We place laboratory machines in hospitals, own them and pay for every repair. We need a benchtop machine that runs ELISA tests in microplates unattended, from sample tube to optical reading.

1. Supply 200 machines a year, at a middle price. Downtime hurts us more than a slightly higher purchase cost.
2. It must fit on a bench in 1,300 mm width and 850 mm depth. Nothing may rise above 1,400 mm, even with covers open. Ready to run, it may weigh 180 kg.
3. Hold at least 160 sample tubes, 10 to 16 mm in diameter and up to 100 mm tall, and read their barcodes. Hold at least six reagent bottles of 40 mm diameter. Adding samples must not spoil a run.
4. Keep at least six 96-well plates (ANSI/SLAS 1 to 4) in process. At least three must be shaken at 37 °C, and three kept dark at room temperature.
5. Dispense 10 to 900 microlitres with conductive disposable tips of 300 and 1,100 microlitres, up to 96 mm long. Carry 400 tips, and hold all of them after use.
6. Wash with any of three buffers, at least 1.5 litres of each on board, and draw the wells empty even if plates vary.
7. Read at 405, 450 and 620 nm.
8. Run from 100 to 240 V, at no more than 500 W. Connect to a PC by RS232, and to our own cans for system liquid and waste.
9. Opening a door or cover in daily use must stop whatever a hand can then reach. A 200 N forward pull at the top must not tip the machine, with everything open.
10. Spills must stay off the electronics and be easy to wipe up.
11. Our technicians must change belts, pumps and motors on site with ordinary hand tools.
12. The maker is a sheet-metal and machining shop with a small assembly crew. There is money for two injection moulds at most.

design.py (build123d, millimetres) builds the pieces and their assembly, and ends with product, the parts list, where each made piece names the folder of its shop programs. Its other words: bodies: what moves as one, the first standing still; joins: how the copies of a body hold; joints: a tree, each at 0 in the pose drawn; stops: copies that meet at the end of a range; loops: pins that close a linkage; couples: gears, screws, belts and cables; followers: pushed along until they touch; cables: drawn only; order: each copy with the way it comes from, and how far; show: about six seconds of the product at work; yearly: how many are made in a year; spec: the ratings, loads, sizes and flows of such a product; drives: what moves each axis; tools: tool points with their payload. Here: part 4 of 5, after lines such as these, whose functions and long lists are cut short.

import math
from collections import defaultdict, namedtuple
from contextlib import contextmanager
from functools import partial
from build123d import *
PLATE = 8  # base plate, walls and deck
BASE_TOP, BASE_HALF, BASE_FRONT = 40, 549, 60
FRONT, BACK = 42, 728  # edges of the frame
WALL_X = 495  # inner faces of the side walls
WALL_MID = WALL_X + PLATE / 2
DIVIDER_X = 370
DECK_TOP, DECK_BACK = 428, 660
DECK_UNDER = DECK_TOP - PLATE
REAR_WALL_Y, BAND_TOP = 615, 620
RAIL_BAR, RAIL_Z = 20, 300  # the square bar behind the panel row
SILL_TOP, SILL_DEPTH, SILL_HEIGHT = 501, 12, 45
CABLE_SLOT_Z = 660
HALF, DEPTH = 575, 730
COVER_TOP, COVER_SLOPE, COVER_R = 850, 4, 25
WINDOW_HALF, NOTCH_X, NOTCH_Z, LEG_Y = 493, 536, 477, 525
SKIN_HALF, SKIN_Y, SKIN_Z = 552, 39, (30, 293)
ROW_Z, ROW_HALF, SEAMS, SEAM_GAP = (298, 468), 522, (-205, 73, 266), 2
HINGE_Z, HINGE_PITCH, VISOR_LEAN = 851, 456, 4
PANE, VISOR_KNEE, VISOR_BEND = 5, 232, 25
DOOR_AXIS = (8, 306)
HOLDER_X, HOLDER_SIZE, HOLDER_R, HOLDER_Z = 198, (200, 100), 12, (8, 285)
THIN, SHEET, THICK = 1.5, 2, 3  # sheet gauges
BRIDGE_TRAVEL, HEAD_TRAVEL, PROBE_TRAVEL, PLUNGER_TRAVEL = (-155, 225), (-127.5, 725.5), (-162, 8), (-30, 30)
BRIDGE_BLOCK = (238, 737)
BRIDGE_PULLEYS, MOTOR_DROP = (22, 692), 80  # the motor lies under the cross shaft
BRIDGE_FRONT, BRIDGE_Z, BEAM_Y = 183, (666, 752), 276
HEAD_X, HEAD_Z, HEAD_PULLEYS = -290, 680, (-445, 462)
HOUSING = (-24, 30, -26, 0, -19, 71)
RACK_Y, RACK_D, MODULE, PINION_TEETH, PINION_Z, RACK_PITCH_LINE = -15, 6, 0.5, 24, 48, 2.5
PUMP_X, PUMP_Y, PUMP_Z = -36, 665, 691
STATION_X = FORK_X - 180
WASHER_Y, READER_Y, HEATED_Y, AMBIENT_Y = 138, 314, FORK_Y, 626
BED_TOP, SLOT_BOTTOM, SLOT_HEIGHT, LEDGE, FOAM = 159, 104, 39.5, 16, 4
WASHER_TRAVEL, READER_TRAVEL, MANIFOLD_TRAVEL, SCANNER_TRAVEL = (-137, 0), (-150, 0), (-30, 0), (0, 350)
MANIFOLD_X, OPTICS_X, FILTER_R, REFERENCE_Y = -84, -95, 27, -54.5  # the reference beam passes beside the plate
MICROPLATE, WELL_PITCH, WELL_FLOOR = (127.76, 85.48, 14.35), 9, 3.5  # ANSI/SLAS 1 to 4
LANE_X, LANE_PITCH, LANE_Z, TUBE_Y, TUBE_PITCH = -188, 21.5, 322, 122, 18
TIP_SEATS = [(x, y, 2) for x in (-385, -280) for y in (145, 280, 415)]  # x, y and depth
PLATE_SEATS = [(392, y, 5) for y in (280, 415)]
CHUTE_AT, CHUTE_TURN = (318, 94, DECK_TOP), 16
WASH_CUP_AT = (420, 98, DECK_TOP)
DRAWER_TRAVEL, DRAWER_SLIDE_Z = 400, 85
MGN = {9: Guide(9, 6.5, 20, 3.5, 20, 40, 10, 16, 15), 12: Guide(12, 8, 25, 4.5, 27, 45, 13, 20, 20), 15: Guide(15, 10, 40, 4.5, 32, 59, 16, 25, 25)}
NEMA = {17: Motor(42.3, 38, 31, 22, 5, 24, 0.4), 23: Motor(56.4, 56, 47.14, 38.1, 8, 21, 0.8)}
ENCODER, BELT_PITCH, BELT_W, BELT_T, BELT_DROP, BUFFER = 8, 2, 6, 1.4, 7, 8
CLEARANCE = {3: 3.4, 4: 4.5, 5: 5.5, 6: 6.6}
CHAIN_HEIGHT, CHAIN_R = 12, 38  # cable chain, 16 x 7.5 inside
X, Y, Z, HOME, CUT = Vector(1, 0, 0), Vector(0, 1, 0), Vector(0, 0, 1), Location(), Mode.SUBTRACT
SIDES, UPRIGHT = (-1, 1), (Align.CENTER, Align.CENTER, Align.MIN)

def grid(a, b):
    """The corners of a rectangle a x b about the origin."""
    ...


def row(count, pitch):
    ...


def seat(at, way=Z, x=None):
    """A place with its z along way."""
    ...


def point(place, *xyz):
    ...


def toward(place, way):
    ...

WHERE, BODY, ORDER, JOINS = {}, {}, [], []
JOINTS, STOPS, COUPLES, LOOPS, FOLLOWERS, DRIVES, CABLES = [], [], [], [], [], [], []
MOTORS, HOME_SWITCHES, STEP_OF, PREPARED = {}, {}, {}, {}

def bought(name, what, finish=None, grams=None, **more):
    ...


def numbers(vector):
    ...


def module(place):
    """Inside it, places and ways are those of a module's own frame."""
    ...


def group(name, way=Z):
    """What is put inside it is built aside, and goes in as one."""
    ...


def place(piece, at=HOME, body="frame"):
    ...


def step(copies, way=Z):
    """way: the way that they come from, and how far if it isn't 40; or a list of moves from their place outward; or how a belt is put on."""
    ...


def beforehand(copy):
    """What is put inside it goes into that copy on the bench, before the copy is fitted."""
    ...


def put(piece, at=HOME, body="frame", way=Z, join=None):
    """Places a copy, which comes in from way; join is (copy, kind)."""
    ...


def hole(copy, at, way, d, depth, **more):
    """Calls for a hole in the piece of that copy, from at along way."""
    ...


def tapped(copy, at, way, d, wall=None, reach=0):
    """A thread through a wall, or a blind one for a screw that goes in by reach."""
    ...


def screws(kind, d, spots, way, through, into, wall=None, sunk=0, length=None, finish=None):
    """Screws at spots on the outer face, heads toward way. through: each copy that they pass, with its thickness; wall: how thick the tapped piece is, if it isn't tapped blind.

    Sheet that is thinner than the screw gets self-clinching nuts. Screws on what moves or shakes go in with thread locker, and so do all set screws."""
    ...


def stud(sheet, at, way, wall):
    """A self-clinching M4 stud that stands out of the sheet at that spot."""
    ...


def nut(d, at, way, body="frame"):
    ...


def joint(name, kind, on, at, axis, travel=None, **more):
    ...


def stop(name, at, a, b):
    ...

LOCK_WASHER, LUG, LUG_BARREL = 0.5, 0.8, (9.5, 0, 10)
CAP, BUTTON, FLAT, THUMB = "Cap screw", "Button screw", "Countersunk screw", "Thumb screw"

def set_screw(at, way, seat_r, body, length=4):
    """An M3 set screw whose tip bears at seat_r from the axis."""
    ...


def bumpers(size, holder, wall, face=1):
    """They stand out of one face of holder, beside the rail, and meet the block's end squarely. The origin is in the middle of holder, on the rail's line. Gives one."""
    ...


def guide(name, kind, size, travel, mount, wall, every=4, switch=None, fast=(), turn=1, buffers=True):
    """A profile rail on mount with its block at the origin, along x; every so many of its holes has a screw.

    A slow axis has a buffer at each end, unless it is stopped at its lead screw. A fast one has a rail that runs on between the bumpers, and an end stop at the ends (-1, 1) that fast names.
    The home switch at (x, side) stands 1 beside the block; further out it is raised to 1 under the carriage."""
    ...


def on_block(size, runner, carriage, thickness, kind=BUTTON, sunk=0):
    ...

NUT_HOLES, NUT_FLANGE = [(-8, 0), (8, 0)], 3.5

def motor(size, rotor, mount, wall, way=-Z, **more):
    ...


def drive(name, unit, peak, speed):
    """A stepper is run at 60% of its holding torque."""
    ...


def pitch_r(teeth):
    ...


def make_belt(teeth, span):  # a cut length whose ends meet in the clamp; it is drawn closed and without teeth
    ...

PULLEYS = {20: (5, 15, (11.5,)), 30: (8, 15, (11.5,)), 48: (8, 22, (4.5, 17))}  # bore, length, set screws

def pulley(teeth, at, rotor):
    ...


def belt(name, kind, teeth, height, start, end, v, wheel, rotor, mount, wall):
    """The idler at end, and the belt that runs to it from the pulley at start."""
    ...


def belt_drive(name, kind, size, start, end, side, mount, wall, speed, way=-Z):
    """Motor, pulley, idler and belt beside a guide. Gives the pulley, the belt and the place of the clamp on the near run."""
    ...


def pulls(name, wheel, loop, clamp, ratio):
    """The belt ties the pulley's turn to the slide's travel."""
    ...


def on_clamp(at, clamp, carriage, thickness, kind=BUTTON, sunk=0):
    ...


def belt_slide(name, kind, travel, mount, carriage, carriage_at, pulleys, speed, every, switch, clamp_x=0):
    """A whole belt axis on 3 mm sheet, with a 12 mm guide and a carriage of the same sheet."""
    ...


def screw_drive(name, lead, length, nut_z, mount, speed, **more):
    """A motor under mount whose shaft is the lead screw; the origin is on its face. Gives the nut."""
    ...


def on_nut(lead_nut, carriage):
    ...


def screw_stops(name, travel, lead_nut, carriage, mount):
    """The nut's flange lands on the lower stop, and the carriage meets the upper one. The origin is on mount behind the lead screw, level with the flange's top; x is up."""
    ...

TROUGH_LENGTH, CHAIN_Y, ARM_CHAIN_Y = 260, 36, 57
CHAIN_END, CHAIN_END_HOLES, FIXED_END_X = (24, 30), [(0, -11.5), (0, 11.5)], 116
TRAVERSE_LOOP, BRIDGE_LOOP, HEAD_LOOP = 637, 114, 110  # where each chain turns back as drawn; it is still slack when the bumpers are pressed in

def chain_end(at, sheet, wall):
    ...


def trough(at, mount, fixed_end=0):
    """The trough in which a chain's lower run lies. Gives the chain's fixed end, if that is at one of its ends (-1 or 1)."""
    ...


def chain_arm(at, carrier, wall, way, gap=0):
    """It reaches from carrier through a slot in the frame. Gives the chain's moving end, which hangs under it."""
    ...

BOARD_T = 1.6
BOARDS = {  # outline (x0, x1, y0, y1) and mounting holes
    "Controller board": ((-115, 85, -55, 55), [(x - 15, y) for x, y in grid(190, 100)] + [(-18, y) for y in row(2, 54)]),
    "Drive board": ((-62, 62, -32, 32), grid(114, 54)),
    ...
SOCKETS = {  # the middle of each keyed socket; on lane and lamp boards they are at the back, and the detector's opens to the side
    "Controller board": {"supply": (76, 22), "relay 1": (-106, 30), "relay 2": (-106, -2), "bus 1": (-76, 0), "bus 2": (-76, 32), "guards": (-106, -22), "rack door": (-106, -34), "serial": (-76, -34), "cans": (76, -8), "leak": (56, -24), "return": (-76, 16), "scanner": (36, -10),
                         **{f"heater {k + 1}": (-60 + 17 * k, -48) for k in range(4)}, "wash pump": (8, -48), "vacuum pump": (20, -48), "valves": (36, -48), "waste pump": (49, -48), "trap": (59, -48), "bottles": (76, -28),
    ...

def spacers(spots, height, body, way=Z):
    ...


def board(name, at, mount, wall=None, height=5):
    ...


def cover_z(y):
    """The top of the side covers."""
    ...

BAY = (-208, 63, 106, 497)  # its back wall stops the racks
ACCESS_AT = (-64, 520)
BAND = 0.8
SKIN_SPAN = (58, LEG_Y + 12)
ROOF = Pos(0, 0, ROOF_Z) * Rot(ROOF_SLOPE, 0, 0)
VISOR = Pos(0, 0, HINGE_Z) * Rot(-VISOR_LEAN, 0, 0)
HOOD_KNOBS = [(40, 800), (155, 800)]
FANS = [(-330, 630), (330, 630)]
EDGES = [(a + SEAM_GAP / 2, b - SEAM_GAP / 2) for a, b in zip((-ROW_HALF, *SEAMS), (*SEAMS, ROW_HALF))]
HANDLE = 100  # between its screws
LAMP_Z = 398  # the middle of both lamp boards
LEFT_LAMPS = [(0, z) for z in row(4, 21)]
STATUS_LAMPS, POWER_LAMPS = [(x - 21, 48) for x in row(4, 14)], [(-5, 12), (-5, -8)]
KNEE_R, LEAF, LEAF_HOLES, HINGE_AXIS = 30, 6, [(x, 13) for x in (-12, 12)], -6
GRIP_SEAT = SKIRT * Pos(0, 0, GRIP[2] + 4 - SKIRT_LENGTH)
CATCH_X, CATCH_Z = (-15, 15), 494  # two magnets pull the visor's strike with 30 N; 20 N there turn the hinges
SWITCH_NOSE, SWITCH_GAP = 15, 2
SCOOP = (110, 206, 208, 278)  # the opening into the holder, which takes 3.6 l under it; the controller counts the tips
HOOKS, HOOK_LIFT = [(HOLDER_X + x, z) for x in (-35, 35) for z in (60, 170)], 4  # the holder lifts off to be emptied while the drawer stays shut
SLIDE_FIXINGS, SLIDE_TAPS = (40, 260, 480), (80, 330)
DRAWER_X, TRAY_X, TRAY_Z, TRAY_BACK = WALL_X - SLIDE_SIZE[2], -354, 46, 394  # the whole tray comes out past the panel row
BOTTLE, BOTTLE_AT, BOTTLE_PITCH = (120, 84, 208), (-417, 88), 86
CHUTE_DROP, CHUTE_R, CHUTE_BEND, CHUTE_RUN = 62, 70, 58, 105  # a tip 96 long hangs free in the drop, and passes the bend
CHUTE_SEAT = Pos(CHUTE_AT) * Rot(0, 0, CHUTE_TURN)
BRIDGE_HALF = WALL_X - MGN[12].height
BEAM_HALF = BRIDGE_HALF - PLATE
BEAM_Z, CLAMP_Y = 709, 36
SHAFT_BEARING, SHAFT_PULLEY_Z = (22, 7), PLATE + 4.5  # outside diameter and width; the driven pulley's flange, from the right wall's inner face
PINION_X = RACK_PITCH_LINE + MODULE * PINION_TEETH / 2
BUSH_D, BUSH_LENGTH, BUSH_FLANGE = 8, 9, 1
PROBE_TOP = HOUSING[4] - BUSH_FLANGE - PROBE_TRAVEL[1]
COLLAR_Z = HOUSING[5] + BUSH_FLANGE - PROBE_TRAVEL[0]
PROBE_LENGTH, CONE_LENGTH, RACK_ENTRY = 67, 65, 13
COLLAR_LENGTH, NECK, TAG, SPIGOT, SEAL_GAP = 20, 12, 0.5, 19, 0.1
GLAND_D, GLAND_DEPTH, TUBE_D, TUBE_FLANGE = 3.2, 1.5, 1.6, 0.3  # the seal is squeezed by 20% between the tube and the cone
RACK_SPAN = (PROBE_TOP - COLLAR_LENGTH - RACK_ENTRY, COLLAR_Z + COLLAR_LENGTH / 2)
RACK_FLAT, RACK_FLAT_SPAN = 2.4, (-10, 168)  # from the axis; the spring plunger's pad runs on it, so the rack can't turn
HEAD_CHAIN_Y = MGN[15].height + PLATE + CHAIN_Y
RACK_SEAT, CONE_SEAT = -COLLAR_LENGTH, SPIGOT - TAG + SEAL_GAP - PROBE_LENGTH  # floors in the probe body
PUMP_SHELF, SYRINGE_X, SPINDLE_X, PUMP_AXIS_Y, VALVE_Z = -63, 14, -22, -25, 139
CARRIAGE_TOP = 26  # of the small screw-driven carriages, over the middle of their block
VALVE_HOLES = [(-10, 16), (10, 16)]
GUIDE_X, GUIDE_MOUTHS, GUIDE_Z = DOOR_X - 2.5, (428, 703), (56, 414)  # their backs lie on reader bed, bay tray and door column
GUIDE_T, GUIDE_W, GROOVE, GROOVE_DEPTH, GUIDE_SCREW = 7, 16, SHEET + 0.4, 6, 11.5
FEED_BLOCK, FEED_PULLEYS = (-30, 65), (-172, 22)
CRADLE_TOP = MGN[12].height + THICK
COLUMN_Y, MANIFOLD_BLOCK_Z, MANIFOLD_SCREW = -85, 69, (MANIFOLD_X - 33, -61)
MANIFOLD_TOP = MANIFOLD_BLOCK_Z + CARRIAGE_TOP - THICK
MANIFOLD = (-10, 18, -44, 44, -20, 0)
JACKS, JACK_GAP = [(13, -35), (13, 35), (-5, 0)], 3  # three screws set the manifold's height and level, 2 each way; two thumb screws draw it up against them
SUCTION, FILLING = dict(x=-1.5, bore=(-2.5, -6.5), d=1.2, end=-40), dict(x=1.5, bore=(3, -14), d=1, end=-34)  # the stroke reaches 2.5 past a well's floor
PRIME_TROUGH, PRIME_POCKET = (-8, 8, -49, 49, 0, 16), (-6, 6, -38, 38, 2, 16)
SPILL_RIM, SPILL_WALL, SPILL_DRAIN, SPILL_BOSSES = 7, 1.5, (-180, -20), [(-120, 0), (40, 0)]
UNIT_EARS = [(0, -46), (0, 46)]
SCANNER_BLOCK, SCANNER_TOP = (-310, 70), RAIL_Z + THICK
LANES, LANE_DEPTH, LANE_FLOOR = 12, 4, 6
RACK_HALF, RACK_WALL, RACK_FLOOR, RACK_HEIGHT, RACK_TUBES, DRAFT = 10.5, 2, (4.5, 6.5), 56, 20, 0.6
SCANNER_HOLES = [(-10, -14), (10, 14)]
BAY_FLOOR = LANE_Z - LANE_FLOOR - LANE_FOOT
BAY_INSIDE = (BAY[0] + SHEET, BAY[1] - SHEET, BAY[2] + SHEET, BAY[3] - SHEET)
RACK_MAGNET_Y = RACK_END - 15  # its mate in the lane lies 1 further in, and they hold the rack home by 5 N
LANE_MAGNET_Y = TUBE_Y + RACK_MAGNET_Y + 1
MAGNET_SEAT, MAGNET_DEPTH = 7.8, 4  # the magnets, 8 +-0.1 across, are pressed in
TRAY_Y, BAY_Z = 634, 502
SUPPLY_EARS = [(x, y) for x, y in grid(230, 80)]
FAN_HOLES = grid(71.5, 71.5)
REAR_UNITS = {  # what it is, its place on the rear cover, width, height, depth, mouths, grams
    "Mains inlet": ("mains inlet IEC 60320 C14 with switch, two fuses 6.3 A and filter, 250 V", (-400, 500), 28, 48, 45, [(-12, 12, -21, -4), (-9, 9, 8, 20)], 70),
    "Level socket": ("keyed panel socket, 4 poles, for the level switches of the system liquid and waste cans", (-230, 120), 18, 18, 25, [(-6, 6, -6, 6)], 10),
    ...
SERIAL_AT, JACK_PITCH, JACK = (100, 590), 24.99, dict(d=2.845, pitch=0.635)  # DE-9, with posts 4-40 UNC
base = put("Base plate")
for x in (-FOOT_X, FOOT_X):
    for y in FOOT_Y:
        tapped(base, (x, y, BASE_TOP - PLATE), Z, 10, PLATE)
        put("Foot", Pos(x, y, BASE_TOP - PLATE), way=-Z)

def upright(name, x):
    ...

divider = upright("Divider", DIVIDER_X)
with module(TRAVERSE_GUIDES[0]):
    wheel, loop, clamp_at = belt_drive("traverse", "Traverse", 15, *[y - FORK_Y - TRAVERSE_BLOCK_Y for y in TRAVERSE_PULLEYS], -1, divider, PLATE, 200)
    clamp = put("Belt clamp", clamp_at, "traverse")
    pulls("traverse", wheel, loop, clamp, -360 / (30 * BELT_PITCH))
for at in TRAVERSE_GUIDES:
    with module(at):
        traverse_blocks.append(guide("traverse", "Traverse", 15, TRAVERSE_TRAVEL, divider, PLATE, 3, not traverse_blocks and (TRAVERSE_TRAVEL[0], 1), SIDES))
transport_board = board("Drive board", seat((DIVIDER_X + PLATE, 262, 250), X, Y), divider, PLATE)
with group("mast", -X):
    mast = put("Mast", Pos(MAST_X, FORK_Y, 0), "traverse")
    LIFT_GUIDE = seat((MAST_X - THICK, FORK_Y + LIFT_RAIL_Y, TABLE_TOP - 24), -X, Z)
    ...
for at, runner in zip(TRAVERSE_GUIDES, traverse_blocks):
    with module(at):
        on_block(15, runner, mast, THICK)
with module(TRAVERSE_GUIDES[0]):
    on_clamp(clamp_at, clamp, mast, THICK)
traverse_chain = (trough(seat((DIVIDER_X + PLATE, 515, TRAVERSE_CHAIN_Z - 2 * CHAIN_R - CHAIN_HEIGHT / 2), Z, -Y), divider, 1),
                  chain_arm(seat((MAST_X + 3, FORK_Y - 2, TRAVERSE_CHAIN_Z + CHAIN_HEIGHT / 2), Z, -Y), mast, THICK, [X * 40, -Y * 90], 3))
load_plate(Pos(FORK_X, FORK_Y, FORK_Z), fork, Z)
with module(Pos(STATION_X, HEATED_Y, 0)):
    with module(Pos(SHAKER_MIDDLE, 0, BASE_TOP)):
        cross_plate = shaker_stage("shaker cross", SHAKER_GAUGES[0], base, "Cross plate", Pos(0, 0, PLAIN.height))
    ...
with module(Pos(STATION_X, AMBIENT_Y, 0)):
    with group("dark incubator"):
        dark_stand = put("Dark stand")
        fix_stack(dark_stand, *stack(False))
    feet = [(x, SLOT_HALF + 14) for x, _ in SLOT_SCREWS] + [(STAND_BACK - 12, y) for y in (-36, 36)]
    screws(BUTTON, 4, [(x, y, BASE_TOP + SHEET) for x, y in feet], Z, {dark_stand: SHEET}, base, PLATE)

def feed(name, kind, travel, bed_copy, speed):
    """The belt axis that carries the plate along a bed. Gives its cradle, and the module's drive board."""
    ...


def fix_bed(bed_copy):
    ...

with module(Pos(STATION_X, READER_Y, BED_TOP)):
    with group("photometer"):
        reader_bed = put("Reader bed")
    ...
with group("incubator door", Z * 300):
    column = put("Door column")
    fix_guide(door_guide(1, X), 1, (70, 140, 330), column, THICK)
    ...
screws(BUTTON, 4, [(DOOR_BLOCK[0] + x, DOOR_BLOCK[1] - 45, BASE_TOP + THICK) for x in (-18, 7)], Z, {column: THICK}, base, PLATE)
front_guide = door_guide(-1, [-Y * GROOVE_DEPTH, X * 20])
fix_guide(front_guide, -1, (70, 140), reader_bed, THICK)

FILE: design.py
# Washer
with module(Pos(STATION_X, WASHER_Y, BED_TOP)):
    with group("washer", -Y * 220):
        washer_bed = put("Washer bed")
        MANIFOLD_GUIDE = seat((MANIFOLD_X, COLUMN_Y, MANIFOLD_BLOCK_Z), Y, Z)
        with module(Pos(*MANIFOLD_SCREW, -THICK)):
            lead_nut = screw_drive("washer lift", 2, 130, MANIFOLD_TOP + THICK, washer_bed, 20, heads=FLAT)
        with module(MANIFOLD_GUIDE):
            runner = guide("washer lift", "Manifold", 9, MANIFOLD_TRAVEL, washer_bed, THICK, 1, (0, 1), buffers=False)
        spill_tray, leak_sensor = put("Spill tray"), put("Leak sensor", Pos(*SPILL_BOSSES[0], SPILL_RIM))
        hole(washer_bed, SPILL_DRAIN, -Z, 7.5, THICK)
        hole(washer_bed, (-6, FEED_BLOCK[1] - 18.5, 0), -Z, 8, THICK)  # for the lead of the feed's home switch
        for (x, y), ear in zip(SPILL_BOSSES, ({leak_sensor: 1.5}, {})):
            screws(BUTTON, 3, [(x, y, SPILL_RIM + sum(ear.values()))], Z, {**ear, spill_tray: SPILL_RIM}, washer_bed, THICK, length=12)
        cradle, washer_board = feed("washer feed", "Washer", WASHER_TRAVEL, washer_bed, 50)
        with module(Pos(MANIFOLD_X, 0, CRADLE_TOP)):
            prime_trough = put("Prime trough", body="washer feed")
            screws(BUTTON, 3, [(0, y, PRIME_TROUGH[5]) for y in (-44, 44)], Z, {prime_trough: PRIME_TROUGH[5]}, cradle, THICK)
        arm = put("Manifold arm", body="washer lift", way=Z * 50, join=(lead_nut, "rests"))
        with module(MANIFOLD_GUIDE):
            on_block(9, runner, arm, THICK)
        for x, y in NUT_HOLES:
            put("Float screw", Pos(*MANIFOLD_SCREW, MANIFOLD_TOP) * Pos(x, y), "washer lift")
        with module(seat((MANIFOLD_SCREW[0], COLUMN_Y, MANIFOLD_TOP), Y, Z)):
            screw_stops("washer lift", MANIFOLD_TRAVEL, lead_nut, arm, washer_bed)
        barbs = []
        with module(Pos(MANIFOLD_X, 0, MANIFOLD_TOP - JACK_GAP)):
            for x, y in JACKS:
                tapped(arm, (x, y, JACK_GAP + THICK), -Z, 5, THICK)
                put("Jack screw", Pos(x, y, 12), "washer lift", Z * 15)
                nut(5, (x, y, JACK_GAP + THICK), Z, "washer lift")
            with group("manifold", Y * 100):
                manifold = put("Manifold", body="washer lift")
                for name, kind in (("Suction needle", SUCTION), ("Filling needle", FILLING)):
                    x, z = kind["bore"]
                    for s, fitting in ((-1, "Port plug"), (1, "Hose barb")):
                        hole(manifold, (x, s * MANIFOLD[3], z), -Y * s, 4.2, 7, tap=5, blind=MANIFOLD[3] + 0.5)
                        end = put(fitting, seat((x, s * MANIFOLD[3], z), Y * s), "washer lift", Y * s)
                    barbs.append(end)
                    for y in row(8, WELL_PITCH):
                        hole(manifold, (kind["x"], y, MANIFOLD[4]), Z, kind["d"] + 0.05, z - MANIFOLD[4])
                        put(name, Pos(kind["x"], y, kind["end"]), "washer lift", -Z * 20, (manifold, "glue"))
            screws(THUMB, 4, [(9.5, y, JACK_GAP + THICK) for y in (-17, 17)], Z, {arm: JACK_GAP + THICK}, manifold, length=16)
        with module(Pos(53, -74, 0)):
            hole(washer_bed, (0, 0, 0), -Z, CLEARANCE[6], THICK)
            coupling = put("Tube coupling")
            nut(6, (0, 0, -THICK), -Z)
    fix_bed(washer_bed)
fluidics = {}
for name, x, y in (("Wash pump", -325, 190), ("Vacuum pump", -325, 320), ("Vacuum trap", -325, 450), ("Waste pump", -270, 600), ("Valve block", -400, 640)):
    fluidics[name] = put(name, Pos(x, y, BASE_TOP), way=-X)
    screws(BUTTON, 4, [(x + u, y + v, BASE_TOP + 3) for u, v in UNIT_EARS], Z, {fluidics[name]: 3}, base, PLATE)

walls = {-1: upright("Left wall", -WALL_X - PLATE), 1: upright("Right wall", WALL_X)}
front_rail = put("Front rail", way=-Y)
for x, mount in ((-WALL_MID, walls[-1]), (DIVIDER_X + PLATE / 2, divider), (WALL_MID, walls[1])):
    screws(CAP, 4, [(x, FRONT - RAIL_BAR, RAIL_Z + RAIL_BAR / 2)], -Y, {front_rail: RAIL_BAR}, mount, sunk=4.5)

# Barcode scanner
scanner_bed = put("Scanner bed")
screws(BUTTON, 4, [(x, FRONT + THICK, RAIL_Z + 13) for x in (-300, -130, 0)], Y, {scanner_bed: THICK}, front_rail, length=10)
with module(Pos(*SCANNER_BLOCK, SCANNER_TOP)):
    carriage = belt_slide("scanner", "Scanner", SCANNER_TRAVEL, scanner_bed, "Scanner carriage", HOME, (-22, SCANNER_TRAVEL[1] + 22), 100, 4, 30)
    DRIVES[-1].update(rated=9, peak=15)  # its driver is set to 0.3 A, so a rack left in its way stalls it
    with module(seat((THICK - 28, -3, 74), X, Y)):
        scanner = put("Scanner", body="scanner")
        screws(BUTTON, 3, [(x, y, -THICK) for x, y in SCANNER_HOLES], -Z, {carriage: THICK}, scanner, 4.5)

# Panel row
sill = put("Sill")
for s in SIDES:
    screws(CAP, 4, [(s * (WALL_X + PLATE), FRONT + 7, z) for z in (470, 492)], X * s, {walls[s]: PLATE}, sill, length=16)
put("Sill seal", Pos(0, FRONT, SILL_TOP), join=(sill, "glue"))
lamp_boards = {s: board(name, seat((s * WALL_MID, FRONT, LAMP_Z), -Y, X), walls[s], height=25) for s, name in ((-1, "Left lamp board"), (1, "Right lamp board"))}
SWITCH_Y, DOOR_SWITCH_Z = FRONT + SILL_DEPTH, ROW_Z[1] - SHEET - 5
SWITCH_SPOTS = {"Visor": (60, 495), "Plate door": (240, DOOR_SWITCH_Z), "Rack door": (30, DOOR_SWITCH_Z)}  # in the sill
for name, (x0, x1), swing in (("Rack door", EDGES[1], 100), ("Plate door", EDGES[2], 90)):
    body, shoes = name.lower(), []
    for x in (x0 + 30, x1 - 30):
        with module(Pos(x, *DOOR_AXIS)):
            arm, shoe = place("Door hinge arm"), place("Door hinge shoe", body=body)
            step([arm, shoe], -Y)
            screws(BUTTON, 3, [(u, FRONT - RAIL_BAR - DOOR_AXIS[0] - 3, 9.5) for u in (-8.5, 8.5)], -Y, {arm: 3}, front_rail, length=8)
            shoes.append((x, shoe))
    with group(body, -Y):
        door = put(name, body=body)
        if name == "Plate door":
            middle = (x0 + x1) / 2
            handle = put("Handle", seat((middle, 0, 440), -Y, X), body, -Y)  # across and high: it passes in front of the waste holder as the door drops
            screws(BUTTON, 4, [(middle + u, SHEET, 440) for u in row(2, HANDLE)], Y, {door: SHEET}, handle, 8)
        put("Guard actuator", seat((SWITCH_SPOTS[name][0], SWITCH_Y - SWITCH_NOSE - SWITCH_GAP, DOOR_SWITCH_Z), Y, X), body, -Z, (door, "glue"))
    for x, shoe in shoes:
        screws(BUTTON, 3, [(x + u, DOOR_AXIS[0] + 1, ROW_Z[0]) for u in (-17, 17)], -Z, {door: SHEET}, shoe, 6)
    joint(body, "hinge", "frame", ((x0 + x1) / 2, *DOOR_AXIS), X, (0, swing), holds_by=[arm, shoe])
    stop(body, 0, door, sill)
    stop(body, swing, door, arm)


def light_pipe(piece, d, pan, x, y, z):
    hole(pan, (x, 0, LAMP_Z + z), Y, d + 0.3, SHEET)
    pipe = put(piece, seat((x, y, LAMP_Z + z), -Y), way=-Y)
    put(f"Push-on clip {d}", seat((x, SHEET, LAMP_Z + z), Y), way=Y, join=(pipe, "clamp"))


for s, name, (x0, x1), lamps in ((-1, "Left panel", EDGES[0], LEFT_LAMPS), (1, "Right panel", EDGES[3], POWER_LAMPS)):
    fixed = put(name, way=-Y)
    screws(BUTTON, 4, [(x, FRONT - RAIL_BAR / 2 - 1, ROW_Z[0]) for x in (x0 + 45, (x0 + x1) / 2, x1 - 45)], -Z, {fixed: SHEET}, front_rail, length=10)
    with beforehand(fixed):
        for x, z in lamps:
            light_pipe("Grey light pipe", 4, fixed, s * WALL_MID + x, 0, z)
    trim = put("Trim", Pos(0, 21, 0) * Rot(0, 0, 90 - 90 * s), way=X * s)
    screws(CAP, 4, [(s * (NOTCH_X - 0.5), FRONT - RAIL_BAR / 2, RAIL_Z + RAIL_BAR / 2)], X * s, {trim: NOTCH_X - 0.5 - ROW_HALF}, front_rail, sunk=5, length=16)
with beforehand(fixed):
    name_plate = put("Name plate", way=-Y, join=(fixed, "glue"))
    for x, z in STATUS_LAMPS:
        hole(name_plate, (WALL_MID + x, -0.5, LAMP_Z + z), Y, 8.4, 0.5)
        light_pipe("Green light pipe", 8, fixed, WALL_MID + x, -0.5, z)

# Drawer
runners, DRAWER_SWITCH = {}, Vector(DIVIDER_X + PLATE, SKIN_Y + THIN + 10, 280)
for s in SIDES:
    with module(seat((s * WALL_X, FRONT + 2, DRAWER_SLIDE_Z), -X * s, Y)), beforehand(walls[s]):
        channel, runners[s] = place("Drawer channel"), place("Drawer runner", body="drawer")
        step([channel, runners[s]])
        screws(BUTTON, 4, [(x, 0, 1.5) for x in SLIDE_FIXINGS], Z, {channel: 1.5}, walls[s], PLATE)
joint("drawer", "slide", "frame", (WALL_X, 300, DRAWER_SLIDE_Z), -Y, (0, DRAWER_TRAVEL), holds_by=[channel, runners[1]])
stop("drawer", 0, channel, runners[1])
stop("drawer", DRAWER_TRAVEL, channel, runners[1])
with group("drawer", -Y * 520):
    drawer_front = put("Drawer front", body="drawer")
    carriers = {s: put(name, body="drawer", way=Y, join=(drawer_front, "weld")) for s, name in ((-1, "Bottle tray"), (1, "Drawer arm"))}  # spot welds
    put("Base window", Pos(0, SKIN_Y + THIN, 0), "drawer", Y, (drawer_front, "glue"))
    holder_at = Pos(HOLDER_X, SKIN_Y - HOLDER_SIZE[1] / 2, 0)
    with group("waste holder", [Z * HOOK_LIFT, -Y * 40]):
        holder = put("Waste holder", holder_at, "drawer")
        put("Holder floor", holder_at, "drawer", -Z, (holder, "glue"))
        for x, z in HOOKS:
            tapped(holder, (x, SKIN_Y, z), -Y, 3, THICK)
            put("Shoulder screw", seat((x, SKIN_Y, z), Y), "drawer", Y, (drawer_front, "rests"))
    put("Holder cap", holder_at, "drawer", Z, (holder, "rests"))
    scoop = put("Tip scoop", Pos(0, SKIN_Y + THIN, 0), "drawer", Y)
    for x in (SCOOP[0] + 13, SCOOP[1] - 13):
        with module(seat((x, SKIN_Y + THIN, SCOOP[2] - 13), Y)):
            stud(drawer_front, (0, 0, 0), Z, THIN)
            hole(scoop, (0, 0, 4), -Z, CLEARANCE[4], 4)
            nut(4, (0, 0, 4), Z, "drawer")
    put("Guard actuator", seat(DRAWER_SWITCH - X * (SWITCH_NOSE + SWITCH_GAP), X, Y), "drawer", Y, (drawer_front, "glue"))
for s in SIDES:  # driven with the drawer pulled out
    screws(BUTTON, 4, [(s * (DRAWER_X - THIN), FRONT + 2 + y, DRAWER_SLIDE_Z) for y in SLIDE_TAPS], -X * s, {carriers[s]: THIN}, runners[s], 7)
bottles = [put("Wash bottle", Pos(*BOTTLE_AT, TRAY_Z + THIN) * Pos(0, k * BOTTLE_PITCH), "drawer", Z if k else [Y * BOTTLE_PITCH, Z * 40], (carriers[-1], "rests")) for k in range(4)]

# Deck
with group("deck", [Z * 9, Y * 62, Z * 130]):
    deck = put("Deck")
    with group("rack bay", -Z):
        bay = put("Bay tray")
        for name, y in (("Bay lip", BAY[2]), ("Bay back", BAY_INSIDE[3])):
            put(name, Pos(0, y, 0), way=Z * 110, join=(bay, "weld"))
        with module(Pos(LANE_X + (LANES - 1) * LANE_PITCH / 2, LANE_MAGNET_Y, BAY_FLOOR - SHEET)):  # under each lane's magnet a Hall sensor finds the rack's, through the floor
            spots = [Vector(spot) for spot in BOARDS["Lane board"][1]]
            for spot in spots:
                put("Weld stud", seat(spot, -Z), way=-Z, join=(bay, "weld"))
            spacers([spot - Z * 3 for spot in spots], 2, "frame", -Z)
            lane_board = put("Lane board", Pos(0, 0, -3 - BOARD_T), way=-Z)
            for spot in spots:
                nut(3, spot - Z * (3 + BOARD_T), -Z)
        with group("lanes", Z * 110):
            lanes = put("Lane plate")
            for at in [Vector(LANE_X + k * LANE_PITCH, y, LANE_Z - LANE_FLOOR) for k in range(1, LANES, 3) for y in (150, 300, 450)]:
                hole(lanes, at, Z, 4, LANE_FLOOR + LANE_DEPTH, ream=True)
                JOINS.append([put("Lane foot", Pos(at), way=-Z, join=(lanes, "press")), bay, "rests"])
            for k in range(LANES):
                at = Vector(LANE_X + k * LANE_PITCH, LANE_MAGNET_Y, LANE_Z + LANE_DEPTH)
                hole(lanes, at, -Z, 4, LANE_FLOOR + LANE_DEPTH, sink=(MAGNET_SEAT, MAGNET_DEPTH))
                put("Rack magnet", seat(at, -Z), join=(lanes, "press"))
    screws(BUTTON, 4, [(x, y, DECK_UNDER - SHEET) for x in (BAY[0] - 11, BAY[1] + 11) for y in (130, 298, 480)], -Z, {bay: SHEET}, deck, PLATE)
for s in SIDES:
    screws(CAP, 4, [(s * (WALL_X + PLATE), y, DECK_TOP - PLATE / 2) for y in (70, 260, 450, 635)], X * s, {walls[s]: PLATE}, deck, length=16)
screws(FLAT, 4, [(DIVIDER_X + PLATE / 2, y, DECK_TOP) for y in (170, 520, 620)], Z, {deck: PLATE}, divider, length=16)
screws(FLAT, 3, [(BAY_INSIDE[1], GUIDE_MOUTHS[0] - GUIDE_SCREW, 380)], -X, {bay: SHEET}, front_guide, GUIDE_T, length=8)  # flush, so that the racks pass it
CHUTE_WAY = [(0, CHUTE_DROP - PLATE / 2), (CHUTE_BEND / 4, 35), (3 * CHUTE_BEND / 4, 35), (CHUTE_BEND, CHUTE_RUN + 10), (0, 30)]  # lean and length of each move
with group("tip chute", [toward(CHUTE_SEAT, Z.rotate(Axis.Y, lean) * far) for lean, far in CHUTE_WAY]):
    stripper = put("Tip stripper", Pos(CHUTE_AT))
    put("Tip chute", CHUTE_SEAT, way=-Z, join=(stripper, "weld"))
screws(BUTTON, 4, [Vector(CHUTE_AT) + Vector(x, 0, SHEET) for x in (-39, 39)], Z, {stripper: SHEET}, deck, PLATE)

hole(deck, WASH_CUP_AT, -Z, 22.3, PLATE)
wash_cup = put("Wash cup", Pos(WASH_CUP_AT), way=Z * 55, join=(deck, "rests"))


# Guard switches: each is screwed through the frame, and its nose faces its magnet
def guard_switch(mount, at, way, side, wall):
    tapped(mount, at, -way, 6, wall)
    with beforehand(mount):
        return put("Guard switch", seat(at, way, side), way=way)


guards = {name: guard_switch(sill, (x, SWITCH_Y, z), Y, X, SILL_DEPTH) for name, (x, z) in SWITCH_SPOTS.items()}
guards["Drawer"] = guard_switch(divider, DRAWER_SWITCH, X, Y, PLATE)
for x in (86, 260):
    hole(deck, (x, SWITCH_Y + 14, DECK_TOP), -Z, 12, PLATE)  # for their leads
with beforehand(sill):
    for x in CATCH_X:
        hole(sill, (x, FRONT, CATCH_Z), Y, 10.1, 3, blind=3)
        put("Catch magnet", seat((x, FRONT, CATCH_Z), Y), way=-Y, join=(sill, "glue"))

# What the operator loads
racks = []
for k in (*range(9), 10):
    with module(Pos(LANE_X + k * LANE_PITCH, TUBE_Y, LANE_Z)):
        racks.append(put("Sample rack" if k < 9 else "Reagent rack", way=Z * 110, join=(lanes, "rests")))
        with beforehand(racks[-1]):
            put("Rack magnet", Pos(0, RACK_MAGNET_Y, RACK_FLOOR[0]), way=-Z, join=(racks[-1], "press"))
for k, (tube, sleeve) in enumerate([("Sample tube", None)] * 10 + [("Sample tube 13", "Wide sleeve")] * 2 + [("Sample tube 10", "Narrow sleeve")] * 2):
    at = Pos(LANE_X + 4 * LANE_PITCH, TUBE_Y + k * TUBE_PITCH, LANE_Z + RACK_FLOOR[1])
    for piece in filter(None, (sleeve, tube)):
        put(piece, at, way=Z * 100, join=(racks[4], "rests"))
for k, (x, y, depth) in enumerate(TIP_SEATS + PLATE_SEATS):
    put("Tip tray" if k < 5 else "Microplate", Pos(x, y, DECK_TOP - depth) * Rot(0, 0, 90), way=Z * 55, join=(deck, "rests"))

# Rear wall with the syringe pump
with group("rear wall"):
    rear_wall = put("Rear wall")
    bar = put("Wall bar", Pos(0, REAR_WALL_Y + THIN, 876), way=Y)
    screws(BUTTON, 3, [(x, REAR_WALL_Y, 876) for x in (*row(7, 156), -55, 98)], -Y, {rear_wall: THIN}, bar, 6)
    for x, z in ((-468, 638), (-312, 638), (-156, 638), (98, 638), (156, 651), (-88, 890)):
        mount = put("Tie mount", seat((x, REAR_WALL_Y + THIN, z), Y, Z), way=Y)
        screws(BUTTON, 3, [(x, REAR_WALL_Y, z)], -Y, {rear_wall: THIN}, mount, 5)
    with module(Pos(PUMP_X, PUMP_Y, PUMP_Z)):
        with group("syringe pump", Y):
            pump_plate = put("Pump plate")
            for z in (100, 146):
                mount = put("Tie mount", seat((-50, -29, z), -X, Y), way=-X)
                screws(BUTTON, 3, [(THICK - 50, -29, z)], X, {pump_plate: THICK}, mount, 5)
            PUMP_GUIDE = seat((SYRINGE_X, 0, 0), -Y, Z)
            with module(PUMP_GUIDE):
                runner = guide("plunger", "Plunger", 9, PLUNGER_TRAVEL, pump_plate, THICK, 2, (30, -1), buffers=False)
            with module(Pos(SPINDLE_X, PUMP_AXIS_Y, PUMP_SHELF - THICK)):
                lead_nut = screw_drive("plunger", 2, 130, CARRIAGE_TOP - PUMP_SHELF, pump_plate, 30)
            carriage = put("Plunger carriage", body="plunger")
            with module(PUMP_GUIDE):
                on_block(9, runner, carriage, THICK)
            on_nut(lead_nut, carriage)
            with module(seat((SPINDLE_X, 0, CARRIAGE_TOP - THICK), -Y, Z)):
                screw_stops("plunger", PLUNGER_TRAVEL, lead_nut, carriage, pump_plate)
            with group("syringe", -Y):
                valve = put("Syringe valve", Pos(SYRINGE_X, 0, VALVE_Z))
                piston = place("Syringe plunger", Pos(SYRINGE_X, PUMP_AXIS_Y, CARRIAGE_TOP), "plunger")
                step([place("Syringe barrel", Pos(SYRINGE_X, PUMP_AXIS_Y, VALVE_Z)), piston], -Z)
            screws(BUTTON, 3, [(SYRINGE_X + x, THICK, VALVE_Z + z) for x, z in VALVE_HOLES], Y, {pump_plate: THICK}, valve, 5.5)
            screws(BUTTON, 3, [(SYRINGE_X, PUMP_AXIS_Y, CARRIAGE_TOP - THICK)], -Z, {carriage: THICK}, piston, 5.5)
    screws(BUTTON, 3, [(PUMP_X + x, REAR_WALL_Y, z) for x in (-62, 62) for z in (648, 850)], -Y, {rear_wall: THIN}, pump_plate, THICK)
    rear_band = put("Rear band", way=-Y)
    screws(BUTTON, 3, [(x, REAR_WALL_Y - BAND, z) for x in (-440, -240, 240, 440) for z in (450, 590)], -Y, {rear_band: BAND}, rear_wall, THIN)
    access = put("Access plate", Pos(ACCESS_AT[0], REAR_WALL_Y - BAND, ACCESS_AT[1]), way=-Y)
    screws(BUTTON, 3, [(ACCESS_AT[0], REAR_WALL_Y - 2 * BAND, ACCESS_AT[1] + z) for z in (-58, 40)], -Y, {access: BAND, rear_band: BAND}, rear_wall, THIN)
    screws(THUMB, 4, [(-142, REAR_WALL_Y - BAND, 516)], -Y, {rear_band: BAND}, rear_wall, THIN, finish="white plastic")
for s in SIDES:
    screws(BUTTON, 4, [(s * (WALL_X - THIN), REAR_WALL_Y + 15, z) for z in (600, 690, 830)], -X * s, {rear_wall: THIN}, walls[s], PLATE)
    band = put("Side band", Pos(-WALL_X if s < 0 else WALL_X - BAND, 0, 0), way=-X * s)
    screws(BUTTON, 3, [(s * (WALL_X - BAND), y, z) for y, z in ((110, 603), (520, 603), (310, 450))], -X * s, {band: BAND}, walls[s], PLATE, length=6)

# Bridge guides: a belt along each wall, both on one cross shaft
PULLEY_Y, IDLER_Y = BRIDGE_PULLEYS[1] - BRIDGE_BLOCK[0], BRIDGE_PULLEYS[0] - BRIDGE_BLOCK[0]
WALL_GUIDES = {s: seat((s * WALL_X, *BRIDGE_BLOCK), -X * s, Y) for s in SIDES}
SHAFT_ENDS = {s: seat((s * WALL_X, BRIDGE_PULLEYS[1], BRIDGE_BLOCK[1]), -X * s, Z) for s in SIDES}
BELT_Z = MGN[12].height - BELT_DROP
wheels = {s: put("Pulley 48", SHAFT_ENDS[s] * Pos(0, 0, BELT_Z - 4.5), "bridge shaft", Y) for s in SIDES}
cross_shaft = put("Cross shaft", seat((0, BRIDGE_PULLEYS[1], BRIDGE_BLOCK[1]), X, Z), "bridge shaft", -X * 1040)
for s in SIDES:
    with module(SHAFT_ENDS[s] * Pos(0, 0, -PLATE)):
        hole(walls[s], (0, 0, 0), Z, 18, PLATE, sink=(SHAFT_BEARING[0] - 0.01, SHAFT_BEARING[1]), ream=True)
        rings = [place("Shaft bearing outer ring"), place("Shaft bearing inner ring", body="bridge shaft")]
        step(rings, -Z)
        JOINS += [[rings[0], walls[s], "press"], [rings[1], cross_shaft, "press"]]
with module(seat((WALL_X, BRIDGE_PULLEYS[1], BRIDGE_BLOCK[1]), X, Z)):  # a short belt outside the right wall drives the shaft 1 : 1
    joint("bridge shaft", "hinge", "frame", (0, 0, 0), Z)
    driven = pulley(30, Pos(0, 0, SHAFT_PULLEY_Z), "bridge shaft")
    with module(Pos(-MOTOR_DROP, 0, 0)):
        drive("bridge", motor(23, "bridge rotor", walls[1], PLATE, play=1.4), 1000 * NEMA[23].torque / pitch_r(48), 500)
        driver = pulley(30, Pos(0, 0, SHAFT_PULLEY_Z + 9) * Rot(180, 0, 0), "bridge rotor")
        bought("Shaft belt", f"timing belt 2GT, 6 wide, endless, {2 * MOTOR_DROP + 30 * BELT_PITCH} long", "black rubber", 2, material="rubber CR")(partial(make_belt, 30, MOTOR_DROP))
        COUPLES.append({"follows": "bridge rotor", "drive": "bridge shaft", "between": [driver, driven], "belt": put("Shaft belt", Pos(0, 0, SHAFT_PULLEY_Z + 4.5), way="wound")})
bridge_blocks, bridge_clamps = {}, {}
for s in SIDES:
    for z in PULLEYS[48][2]:
        set_screw(point(SHAFT_ENDS[s], 0, 0, BELT_Z - 4.5 + z), Z, 3.5, "bridge shaft", 6)
    with module(WALL_GUIDES[s]):
        bridge_blocks[s] = guide("bridge", "Bridge", 12, BRIDGE_TRAVEL, walls[s], PLATE, 4, s < 0 and (BRIDGE_TRAVEL[1] - 30, -1.35), SIDES, -s)
        loop = belt("bridge", "Bridge", 48, BELT_Z, PULLEY_Y, IDLER_Y, 0, wheels[s], "bridge shaft", walls[s], PLATE)
        at = Pos(CLAMP_Y, -s * pitch_r(48), MGN[12].height) * Rot(0, 0, 90 + 90 * s)
        bridge_clamps[s] = at, put("Belt clamp", at, "bridge")
pulls("bridge", wheels[1], loop, bridge_clamps[1][1], -360 / (48 * BELT_PITCH))

# Bridge and head
HEAD_GUIDE = seat((HEAD_X, BEAM_Y, HEAD_Z), -Y, X)
HEAD = Pos(HEAD_X, BEAM_Y - MGN[15].height, HEAD_Z)

with group("bridge"):
    beam = put("Beam", Pos(0, BEAM_Y, BEAM_Z), "bridge")
    with module(HEAD_GUIDE):
        runner = guide("head", "Head", 15, HEAD_TRAVEL, beam, PLATE, 3, (HEAD_TRAVEL[0] + 35, 2.75), SIDES[:1])
        hole(beam, point(HEAD_GUIDE.inverse() * WHERE[HOME_SWITCHES["head"]], -20, 0, 8 - MGN[15].height), -Z, 9, PLATE)  # for the switch's lead
        wheel, loop, clamp_at = belt_drive("head", "Head", 15, *[x - HEAD_X for x in HEAD_PULLEYS], 1, beam, PLATE, 600)
    HEAD_TROUGH_Z = HEAD_Z + HOUSING[5] + 3 + SHEET - 2 * CHAIN_R
    head_chain_start, _ = [trough(Pos(50 + k * TROUGH_LENGTH, BEAM_Y + PLATE, HEAD_TROUGH_Z), beam, k - 1) for k in range(2)]
    pipettor_board = board("Drive board", seat((-320, BEAM_Y + PLATE, BEAM_Z + 3), Y, X), beam, PLATE)
    with group("head", -Y):
        housing = put("Head housing", HEAD, "head")
        with module(HEAD_GUIDE):
            clamp = put("Belt clamp", clamp_at, "head", -Z)
            on_clamp(clamp_at, clamp, housing, -HOUSING[2], CAP, 6)
        with module(HEAD):
            level_board = board("Level board", seat((HOUSING[0], HOUSING[2] / 2, 26), -X, Z), housing, height=5)
            with module(seat((0, RACK_Y + 11.5, HOUSING[4]), -Z, X)):  # 1 beside the lower collar, which covers it at the top of the stroke
                ring, = spacers([(0, 0, 0)], 3, "head")
                HOME_SWITCHES["probe"] = put("Home switch", Pos(0, 0, 3), "head")
                screws(CAP, 3, [(0, 0, 6.5)], Z, {HOME_SWITCHES["probe"]: 3.5, ring: 3}, housing, length=12)
            hole(housing, (0, RACK_Y, HOUSING[5]), -Z, BUSH_D, HOUSING[5] - HOUSING[4], ream=True)
            bushes = [put("Rack bush", seat((0, RACK_Y, z), way), "head", way, (housing, "press")) for z, way in ((HOUSING[4], -Z), (HOUSING[5], Z))]
            with module(Pos(HOUSING[0] + 7, 0, HOUSING[5] + 3)):
                rings = spacers([(0, y, -3) for y in (-19, -7)], 3, "head")
                head_arm = put("Head arm", body="head")
                screws(BUTTON, 3, [(0, y, SHEET) for y in (-19, -7)], Z, {head_arm: SHEET, rings[0]: 3}, housing, length=10)
                head_chain_end = chain_end(Pos(0, HEAD_CHAIN_Y, SHEET), head_arm, SHEET)
            with module(Pos(0, RACK_Y, 0)):
                rack = put("Probe rack", body="probe")
                tapped(housing, (0, HOUSING[2] - RACK_Y, 2), Y, 5, 9)
                put("Spring plunger", seat((0, -RACK_FLAT, 2), -Y), "head", -Y)
                collars = {z: put("Rack collar", Pos(0, 0, z), "probe", way) for z, way in ((COLLAR_Z, Z), (PROBE_TOP - COLLAR_LENGTH, -Z))}
                tube_guide = put("Tube guide", Pos(0, 0, RACK_SPAN[1]), "probe")
                for z, collar in collars.items():
                    for height in (z + 5, z + COLLAR_LENGTH - 5):
                        tapped(collar, (0, -6.5, height), Y, 3, 6.5)
                        set_screw((0, 0, height), -Y, RACK_D / 2, "probe", 3)
                with module(Pos(0, 0, PROBE_TOP)), group("probe body", -Z):
                    put("Probe body", body="probe")
                    with module(Pos(0, 0, CONE_SEAT - SEAL_GAP - GLAND_DEPTH)), group("tube end", -Z):
                        tube_end = put("Tube end", body="probe")
                        put("Cone seal", Pos(0, 0, TUBE_FLANGE + 0.5), "probe")
                    tag = put("Probe tag", Pos(0, 0, -PROBE_LENGTH - TAG), "probe", -Z)
                    cone = put("Tip cone", Pos(0, 0, -PROBE_LENGTH - TAG), "probe", -Z)
                joint("probe", "slide", "head", (0, 0, 0), Z, PROBE_TRAVEL)
                for at, collar, bush in zip(PROBE_TRAVEL, collars.values(), bushes[::-1]):
                    stop("probe", at, collar, bush)
            with module(seat((PINION_X, HOUSING[2], PINION_Z), Y, X)):
                with group("probe motor", -Z):
                    unit = place("Motor 17", body="head"), place("Motor shaft 17", body="probe rotor")
                    step(unit)
                    pinion = put("Pinion", Pos(0, 0, RACK_Y - HOUSING[2]), "probe rotor")
                    tapped(pinion, (5, 0, 19), -X, 3, 5)
                    set_screw((0, 0, 19), X, 2, "probe rotor", 3)
                screws(CAP, 3, [(x, y, -HOUSING[2]) for x, y in grid(NEMA[17].holes, NEMA[17].holes)], Z, {housing: -HOUSING[2]}, unit[0], 5, sunk=5)
                joint("probe rotor", "hinge", "head", (0, 0, 0), Z)
    COUPLES.append({"follows": "probe rotor", "drive": "probe", "ratio": 360 / (math.pi * MODULE * PINION_TEETH), "between": [pinion, rack]})
    drive("probe", unit, 0.9 * NEMA[17].torque * 2000 / (MODULE * PINION_TEETH), 300)
    pulls("head", wheel, loop, clamp, 360 / (30 * BELT_PITCH))
    with module(HEAD_GUIDE):
        on_block(15, runner, housing, -HOUSING[2], CAP, 5)
    ends = {-1: put("Left bridge end", Pos(-BRIDGE_HALF, 0, 0), "bridge", -X), 1: put("Right bridge end", Pos(BEAM_HALF, 0, 0), "bridge", X)}
    with module(HEAD_GUIDE * Pos(BEAM_HALF + PLATE / 2 - HEAD_X, 0, 0)):
        stop("head", HEAD_TRAVEL[1], runner, bumpers(15, ends[1], PLATE, -1))
    for s in SIDES:
        screws(FLAT, 4, [(s * BRIDGE_HALF, BEAM_Y + PLATE / 2, z) for z in (673, 744)], X * s, {ends[s]: PLATE}, beam, length=16)
for s in SIDES:
    with module(WALL_GUIDES[s]):
        on_block(12, bridge_blocks[s], ends[s], PLATE, CAP, 3.3)
        on_clamp(*bridge_clamps[s], ends[s], PLATE, CAP, 3.3)
BRIDGE_ARM_Z = CABLE_SLOT_Z + 3
bridge_chain = (trough(seat((-WALL_X - PLATE, 171, BRIDGE_ARM_Z - CHAIN_HEIGHT - 2 * CHAIN_R), Z, Y), walls[-1], 1),
                chain_arm(seat((-BRIDGE_HALF, 255, BRIDGE_ARM_Z), Z, Y), ends[-1], PLATE, [-X * 90, -Y * 80]))
bridge_cover = put("Bridge cover", body="bridge", way=-Y)
for s in SIDES:
    screws(BUTTON, 3, [(s * (BEAM_HALF + PLATE / 2), BRIDGE_FRONT - THIN, z) for z in (680, 738)], -Y, {bridge_cover: THIN}, ends[s], length=8)

# Supply and controller
board_tray = put("Board tray", way=Y * 100)
screws(BUTTON, 4, [(x, DECK_BACK - 10, DECK_TOP + SHEET) for x in (-425, -90, 200, 425)], Z, {board_tray: SHEET}, deck, PLATE)
with module(seat((0, TRAY_Y, BAY_Z), Y, -X)):
    supply = put("Power supply", Pos(240, 0, 0))
    screws(BUTTON, 4, [(240 + x, y, 2) for x, y in SUPPLY_EARS], Z, {supply: 2}, board_tray, SHEET)
    relays = []
    for u in (60, 26):
        relays.append(put("Safety relay", Pos(u, 0, 0)))
        screws(BUTTON, 4, [(u + x, y, 3) for x, y in UNIT_EARS], Z, {relays[-1]: 3}, board_tray, SHEET)
    fuses = put("Fuse block", Pos(96, 0, 0))
    screws(BUTTON, 4, [(96 + x, y, 3) for x, y in UNIT_EARS], Z, {fuses: 3}, board_tray, SHEET)
    controller = board("Controller board", Pos(-80, 0, 0), board_tray, SHEET)
    rear_board = board("Drive board", Pos(-300, 0, 0), board_tray, SHEET)


def earth_lugs(at, way, sides):
    """A lock washer, and on it a lug toward each side."""
    put("Earth lock washer", seat(at, way), way=way * 15)
    return [put("Earth lug", seat(Vector(at) + way * (LOCK_WASHER + k * LUG), way, side), way=way * 15) for k, side in enumerate(sides)]


def earth_stud(sheet, at, way, wall, *sides):
    stud(sheet, at, way, wall)
    lugs = earth_lugs(at, way, sides)
    nut(4, Vector(at) + way * (LOCK_WASHER + len(lugs) * LUG), way)
    return lugs


earths = earth_stud(board_tray, (-435, TRAY_Y, 542), Y, SHEET, X, Z, -Z)
wall_earth, = earth_stud(rear_wall, (-405, REAR_WALL_Y + THIN, 590), Y, THIN, X)
DECK_EARTH = Vector(-467, DECK_BACK - 9, DECK_TOP)
deck_earth, = earth_lugs(DECK_EARTH, Z, [X])
screws(BUTTON, 4, [DECK_EARTH + Z * (LOCK_WASHER + LUG)], Z, {deck_earth: LOCK_WASHER + LUG}, deck, PLATE)

# Skins, covers, hood and visor
covers = {}
for s, name in ((-1, "Left cover"), (1, "Right cover")):
    middle, up = sum(SKIN_SPAN) / 2, Z.rotate(Axis.X, COVER_SLOPE)
    skin = put("Side skin", Pos(0, middle, 0) * Rot(0, 0, 90 - 90 * s), way=X * s)
    screws(BUTTON, 4, [(s * (SKIN_HALF - 15), middle + y, SKIN_Z[0] + 0.5) for y in row(3, 200)], -Z, {skin: THIN}, base, PLATE)
    screws(BUTTON, 4, [(s * (WALL_X + PLATE + THIN), middle + y, SKIN_Z[1] + 13) for y in (-215,)], X * s, {skin: THIN}, walls[s], PLATE)
    covers[s] = put(name, way=X * s)
    screws(BUTTON, 4, [(s * WALL_MID, y, cover_z(y)) for y in (90, 380, 670)], up, {covers[s]: SHEET}, walls[s], length=10)
with group("hood"):
    hood = put("Hood")
    with module(VISOR):
        with group("hinge bar", -Y * 90):
            upper_bar, brackets = put("Upper hinge bar"), {}
            for s in SIDES:
                brackets[s] = put("Bar bracket", Pos(0, 0, 13) * Rot(0, 90 - 90 * s, 0), way=Y)
                screws(BUTTON, 4, [(s * x, PANE + 10 + THICK, 13) for x in (HINGE_PITCH, HINGE_PITCH + 22)], Y, {brackets[s]: THICK}, upper_bar, 10)
        for s in SIDES:
            screws(BUTTON, 4, [(s * WALL_X, y, 13) for y in (31, 61)], X * s, {hood: SHEET}, brackets[s], THICK)
screws(BUTTON, 3, [point(ROOF, x, 632, 0) for x in row(3, 400)], toward(ROOF, Z), {hood: SHEET}, rear_wall, THIN)
for s in SIDES:
    bracket = put("Hood bracket", Pos(-WINDOW_HALF if s < 0 else WINDOW_HALF - THICK, 0, 0), way=-X * s)
    screws(THUMB, 5, [(s * (WINDOW_HALF - THICK), y, z) for y, z in HOOD_KNOBS], -X * s, {bracket: THICK, hood: SHEET}, walls[s], PLATE)
with module(VISOR):
    upper_pane = put("Upper pane", way=-Y)
    with group("visor", -Y):
        lower_bar, visor = put("Lower hinge bar", body="visor"), put("Visor", body="visor", way=-Y)
        leaves = []
        for x in row(3, HINGE_PITCH):
            leaves.append([place("Fixed hinge leaf", Pos(x, 0, 0)), place("Moving hinge leaf", Pos(x, 0, 0), "visor")])
            step(leaves[-1], -Y)
            screws(FLAT, 4, [(x + u, -LEAF, -z) for u, z in LEAF_HOLES], -Y, {leaves[-1][1]: LEAF, visor: PANE}, lower_bar, 8, finish="blackened steel")
        strike = put("Visor strike", VISOR.inverse(), "visor", Y)
        with module(GRIP_SEAT):
            with group("grip", -Y):
                grip = put("Grip", body="visor")
                inserts = {x: put("Insert", seat((x, 0, -12), Y), "visor", Y, (grip, "press")) for x in (-35, 35)}  # knurled and melted in
            for x in (-35, 35):
                hole(grip, (x, 0, -12), -Y, 4, 6)
                screws(BUTTON, 3, [(x, PANE + THIN, -12)], Y, {strike: THIN, visor: PANE}, inserts[x], 4.5)
            at = (SWITCH_SPOTS["Visor"][0], PANE, -32)
            hole(visor, at, -Y, 6.05, PANE, ream=True)
            put("Guard magnet", seat(at, -Y), "visor", Y, (visor, "glue"))
    for x, (leaf, _) in zip(row(3, HINGE_PITCH), leaves):
        screws(FLAT, 4, [(x + u, -LEAF, z) for u, z in LEAF_HOLES], -Y, {leaf: LEAF, upper_pane: PANE}, upper_bar, 10, finish="blackened steel")
        for u, z in LEAF_HOLES:  # the panes have room to grow
            hole(upper_pane, (x + u, 0, z), Y, 5.5, PANE)
            hole(visor, (x + u, 0, -z), Y, 5.5, PANE)
    joint("visor", "hinge", "frame", (0, HINGE_AXIS, 0), -X, (0, 180), holds_by=leaves[1])
    stop("visor", 0, visor, sill)
    stop("visor", 180, *leaves[1])
with group("rear cover", Y):
    rear_cover = put("Rear cover")
    fans, rear_units = [], {}
    for x, z in FANS:
        with module(seat((x, DEPTH, z), -Y, X)):
            fans.append(put("Fan"))
            screws(BUTTON, 4, [(u, v, -SHEET) for u, v in FAN_HOLES], -Z, {rear_cover: SHEET}, fans[-1], 7.5)
    for name, (_, (x, z), width, *_) in REAR_UNITS.items():
        with module(seat((x, DEPTH, z), -Y, X)):
            rear_units[name] = put(name)
            screws(BUTTON, 3, [(u, 0, -SHEET) for u in row(2, width + 11)], -Z, {rear_cover: SHEET}, rear_units[name], 5)
    with module(seat((SERIAL_AT[0], DEPTH, SERIAL_AT[1]), -Y, X)):
        serial_socket = put("Serial socket")
        for u in row(2, JACK_PITCH):
            put("Jack post", seat((u, 0, -SHEET), -Z, X), way=-Z)
    cover_earth, = earth_stud(rear_cover, (-460, DEPTH, 570), -Y, SHEET, Z)
for s in SIDES:
    screws(BUTTON, 4, [(s * WALL_MID, DEPTH + SHEET, z) for z in (70, 330, 600, 860)], Y, {rear_cover: SHEET, covers[s]: SHEET}, walls[s], length=12)

# ---------------------------------------------------------------- cables and tubes; only the probe's lead and tube show
# They are tied down on adhesive mounts along their way; these are left off

BLACK, GREY, CLEAR = "black rubber", "grey plastic", "#dfe8ee plastic"


def end(copy, at, way):
    """Where a cable leaves a copy, in the piece's coordinates."""
    return BODY[copy], point(WHERE[copy], at), toward(WHERE[copy], way)


def plug(copy, name):
    kind = copy.rpartition("-")[0]
    x, y = SOCKETS[kind][name]
    return end(copy, (x, y, 0), -Z) if "lamp" in kind or copy == lane_board else end(copy, (x - 4, y, 4), -X) if copy == detector else end(copy, (x, y, BOARD_T), Z)


def motor_end(name, side):
    """Windings and encoder share a cable, which leaves the encoder's cap."""
    return end(MOTORS[name], side * 17 - Z * (NEMA[23 if "23" in MOTORS[name] else 17].length + ENCODER / 2), side)


def switch_end(name, side):
    return end(HOME_SWITCHES[name], side * 11.5 + Z * 3.5, side)


def cable(d, finish, start, stop, *routes):
    """A route is a row of legs, each along an axis to a coordinate, or to the far end's if it has none. A cable that crosses a joint
    has a route on each body, as (body, route); capitals begin the legs whose corners make the loop that rolls as the joint moves."""
    corners = [(start[0], start[1], 0)]
    for body, route in [(start[0], route) if isinstance(route, str) else route for route in routes]:
        for leg in route.split():
            spot, k = list(corners[-1][1]), "xyz".index(leg[0].lower())
            spot[k] = float(leg[1:] or tuple(stop[1])[k])
            corners.append((body, Vector(spot), math.inf if leg[0].isupper() else 3 * d + 1))
    through = [start]
    for (_, a, _), (body, b, r), (_, c, _) in zip(corners, corners[1:], corners[2:]):
        before, after = (b - a).normalized(), (c - b).normalized()
        r = r if r < math.inf else min((b - a).length, (c - b).length) / 2
        through += [(body, b - before * r, before), (body, b + after * r, after)]
    through.append((stop[0], stop[1], -stop[2]))
    spline(d, finish, *[p for p, q in zip(through, through[1:]) if (p[1] - q[1]).length > 0.5], through[-1])


def spline(d, finish, *through):
    CABLES.append({"d": d, "finish": finish, "through": [[body, numbers(Vector(at)), numbers(Vector(way).normalized())] for body, at, way in through]})


# Mains and 24 V
cable(6, BLACK, end(rear_units["Mains inlet"], (0, -10, 45), Z), end(supply, (90, 30, 41), Z), "y666 z y704 x y")
cable(3, "#9bb52f plastic", end(rear_units["Mains inlet"], (-8, 15, 45), Z), end(cover_earth, LUG_BARREL, Z), "y675 x z y")
cable(3, "#9bb52f plastic", end(rear_units["Mains inlet"], (8, 15, 45), Z), end(earths[0], LUG_BARREL, Z), "y675 z x y")
cable(3, "#9bb52f plastic", end(wall_earth, LUG_BARREL, Z), end(earths[1], LUG_BARREL, Z), "y656 z x y")
cable(3, "#9bb52f plastic", end(deck_earth, LUG_BARREL, Z), end(earths[2], LUG_BARREL, Z), "z y672 x y")
cable(6, GREY, end(supply, (-90, 30, 41), Z), end(fuses, (0, 26, 24), Z), "y694 z488 x z y")
cable(5, GREY, end(fuses, (7, -26, 24), Z), plug(controller, "supply"), "y708 x z y")
cable(5, GREY, plug(controller, "return"), end(supply, (-90, -30, 41), Z), "y722 z464 x y700 z y")
cable(5, GREY, end(fuses, (-7, -26, 24), Z), end(relays[0], (0, -20, 52), Z), "y702 x-124 z516 x z y")
cable(5, GREY, end(relays[0], (0, 30, 52), Z), plug(controller, "relay 1"), "y704 x y")
cable(5, GREY, end(relays[0], (0, 10, 52), Z), end(relays[1], (0, 10, 52), Z), "y703 x y")
cable(5, GREY, end(relays[1], (0, -2, 52), Z), plug(controller, "relay 2"), "y716 x y")

# The cable chains of traverse, bridge and head; their links are drawn as one smooth run
for (fixed, moving), side, route, body in ((traverse_chain, -X, f"Y{TRAVERSE_LOOP} Z", ("traverse", "y")), (bridge_chain, -X, f"Y{BRIDGE_LOOP} Z", ("bridge", "y")), ((head_chain_start, head_chain_end), X, f"X{HEAD_LOOP} Z", ("head", "x"))):
    cable(CHAIN_HEIGHT, "black plastic", *[end(copy, side * CHAIN_END[0] / 2 + Z * CHAIN_HEIGHT / 2, side) for copy in (fixed, moving)], route, body)

# The two drive buses: switched 24 V for the motors, steady 24 V for the logic, and CAN
cable(5, GREY, plug(controller, "bus 1"), plug(transport_board, "bus in"), "y700 x444 z y x")
cable(5, GREY, plug(transport_board, "bus out"), plug(rear_board, "bus in"), "x436 z392 y688 z x y")
cable(5, GREY, plug(rear_board, "bus out"), plug(pipettor_board, "bus in"), f"y724 x-352 y680 x-539 z582 Y{BRIDGE_LOOP} Z658", ("bridge", "y312 x-480 z y352 x y"))
cable(5, GREY, plug(controller, "bus 2"), plug(reader_board, "bus in"), "y712 z440 x-296 y672 z308 y260 z y x")
cable(5, GREY, plug(reader_board, "bus out"), plug(washer_board, "bus in"), "x-288 z72 y272 z y x")

# Motors with their encoders, and home switches
cable(4, BLACK, plug(rear_board, "motor 1"), motor_end("bridge", -X), "y x z")
cable(2.5, BLACK, plug(rear_board, "home 1"), switch_end("bridge", X), "y657 z576 y620 x-112 z732 x-486.5 y596 x-468 z x y")
cable(4, BLACK, plug(rear_board, "motor 2"), motor_end("plunger", X), "y672 z y x")
cable(2.5, BLACK, plug(rear_board, "home 2"), switch_end("plunger", -X), "y680 z576 y x z")
cable(4, BLACK, plug(rear_board, "motor 3"), motor_end("shaker", -Y), "y700 z440 x z y")
cable(2.5, BLACK, plug(rear_board, "home 3"), motor_end("shaker", -X), "y694 x-176 z y x")
cable(4, BLACK, plug(pipettor_board, "motor 1"), motor_end("head", X), "y z736 x-388 z x")
cable(2.5, BLACK, plug(pipettor_board, "home 1"), switch_end("head", -X), "y311 x-403.5 z y x")
cable(4, BLACK, plug(pipettor_board, "motor 2"), motor_end("probe", -X), f"y324.5 X{HEAD_LOOP} Z762", ("head", "x-338 y219 z y x"))
cable(2.5, BLACK, plug(pipettor_board, "home 2"), switch_end("probe", -X), f"y315.5 X{HEAD_LOOP} Z762", ("head", "x-345 y226 z y x"))
cable(4, BLACK, plug(transport_board, "motor 1"), motor_end("traverse", X), "x z y")
cable(2.5, BLACK, plug(transport_board, "home 1"), switch_end("traverse", -X), "x401 z220 y348 x y120 z y")
cable(4, BLACK, plug(transport_board, "motor 2"), motor_end("lift", -X), f"x408.5 Y{TRAVERSE_LOOP} Z352", ("traverse", "y466 x348 z x290 y x"))
cable(2.5, BLACK, plug(transport_board, "home 2"), switch_end("lift", X), f"x412 Y{TRAVERSE_LOOP} Z352", ("traverse", "y466 x z180 y z"))
cable(4, BLACK, plug(transport_board, "motor 3"), motor_end("slide", -X), f"x415.5 Y{TRAVERSE_LOOP} Z352", ("traverse", "y466 x348 Z130 X308"), ("lift", "z213 x334 z179 x y"))
cable(2.5, BLACK, plug(transport_board, "home 3"), switch_end("slide", -X), f"x419 Y{TRAVERSE_LOOP} Z352", ("traverse", "y466 x352 Z124 X300"), ("lift", "z209 x230 y446 z y x"))
cable(4, BLACK, plug(reader_board, "motor 1"), motor_end("reader feed", X), "x-285 z y435 x y")
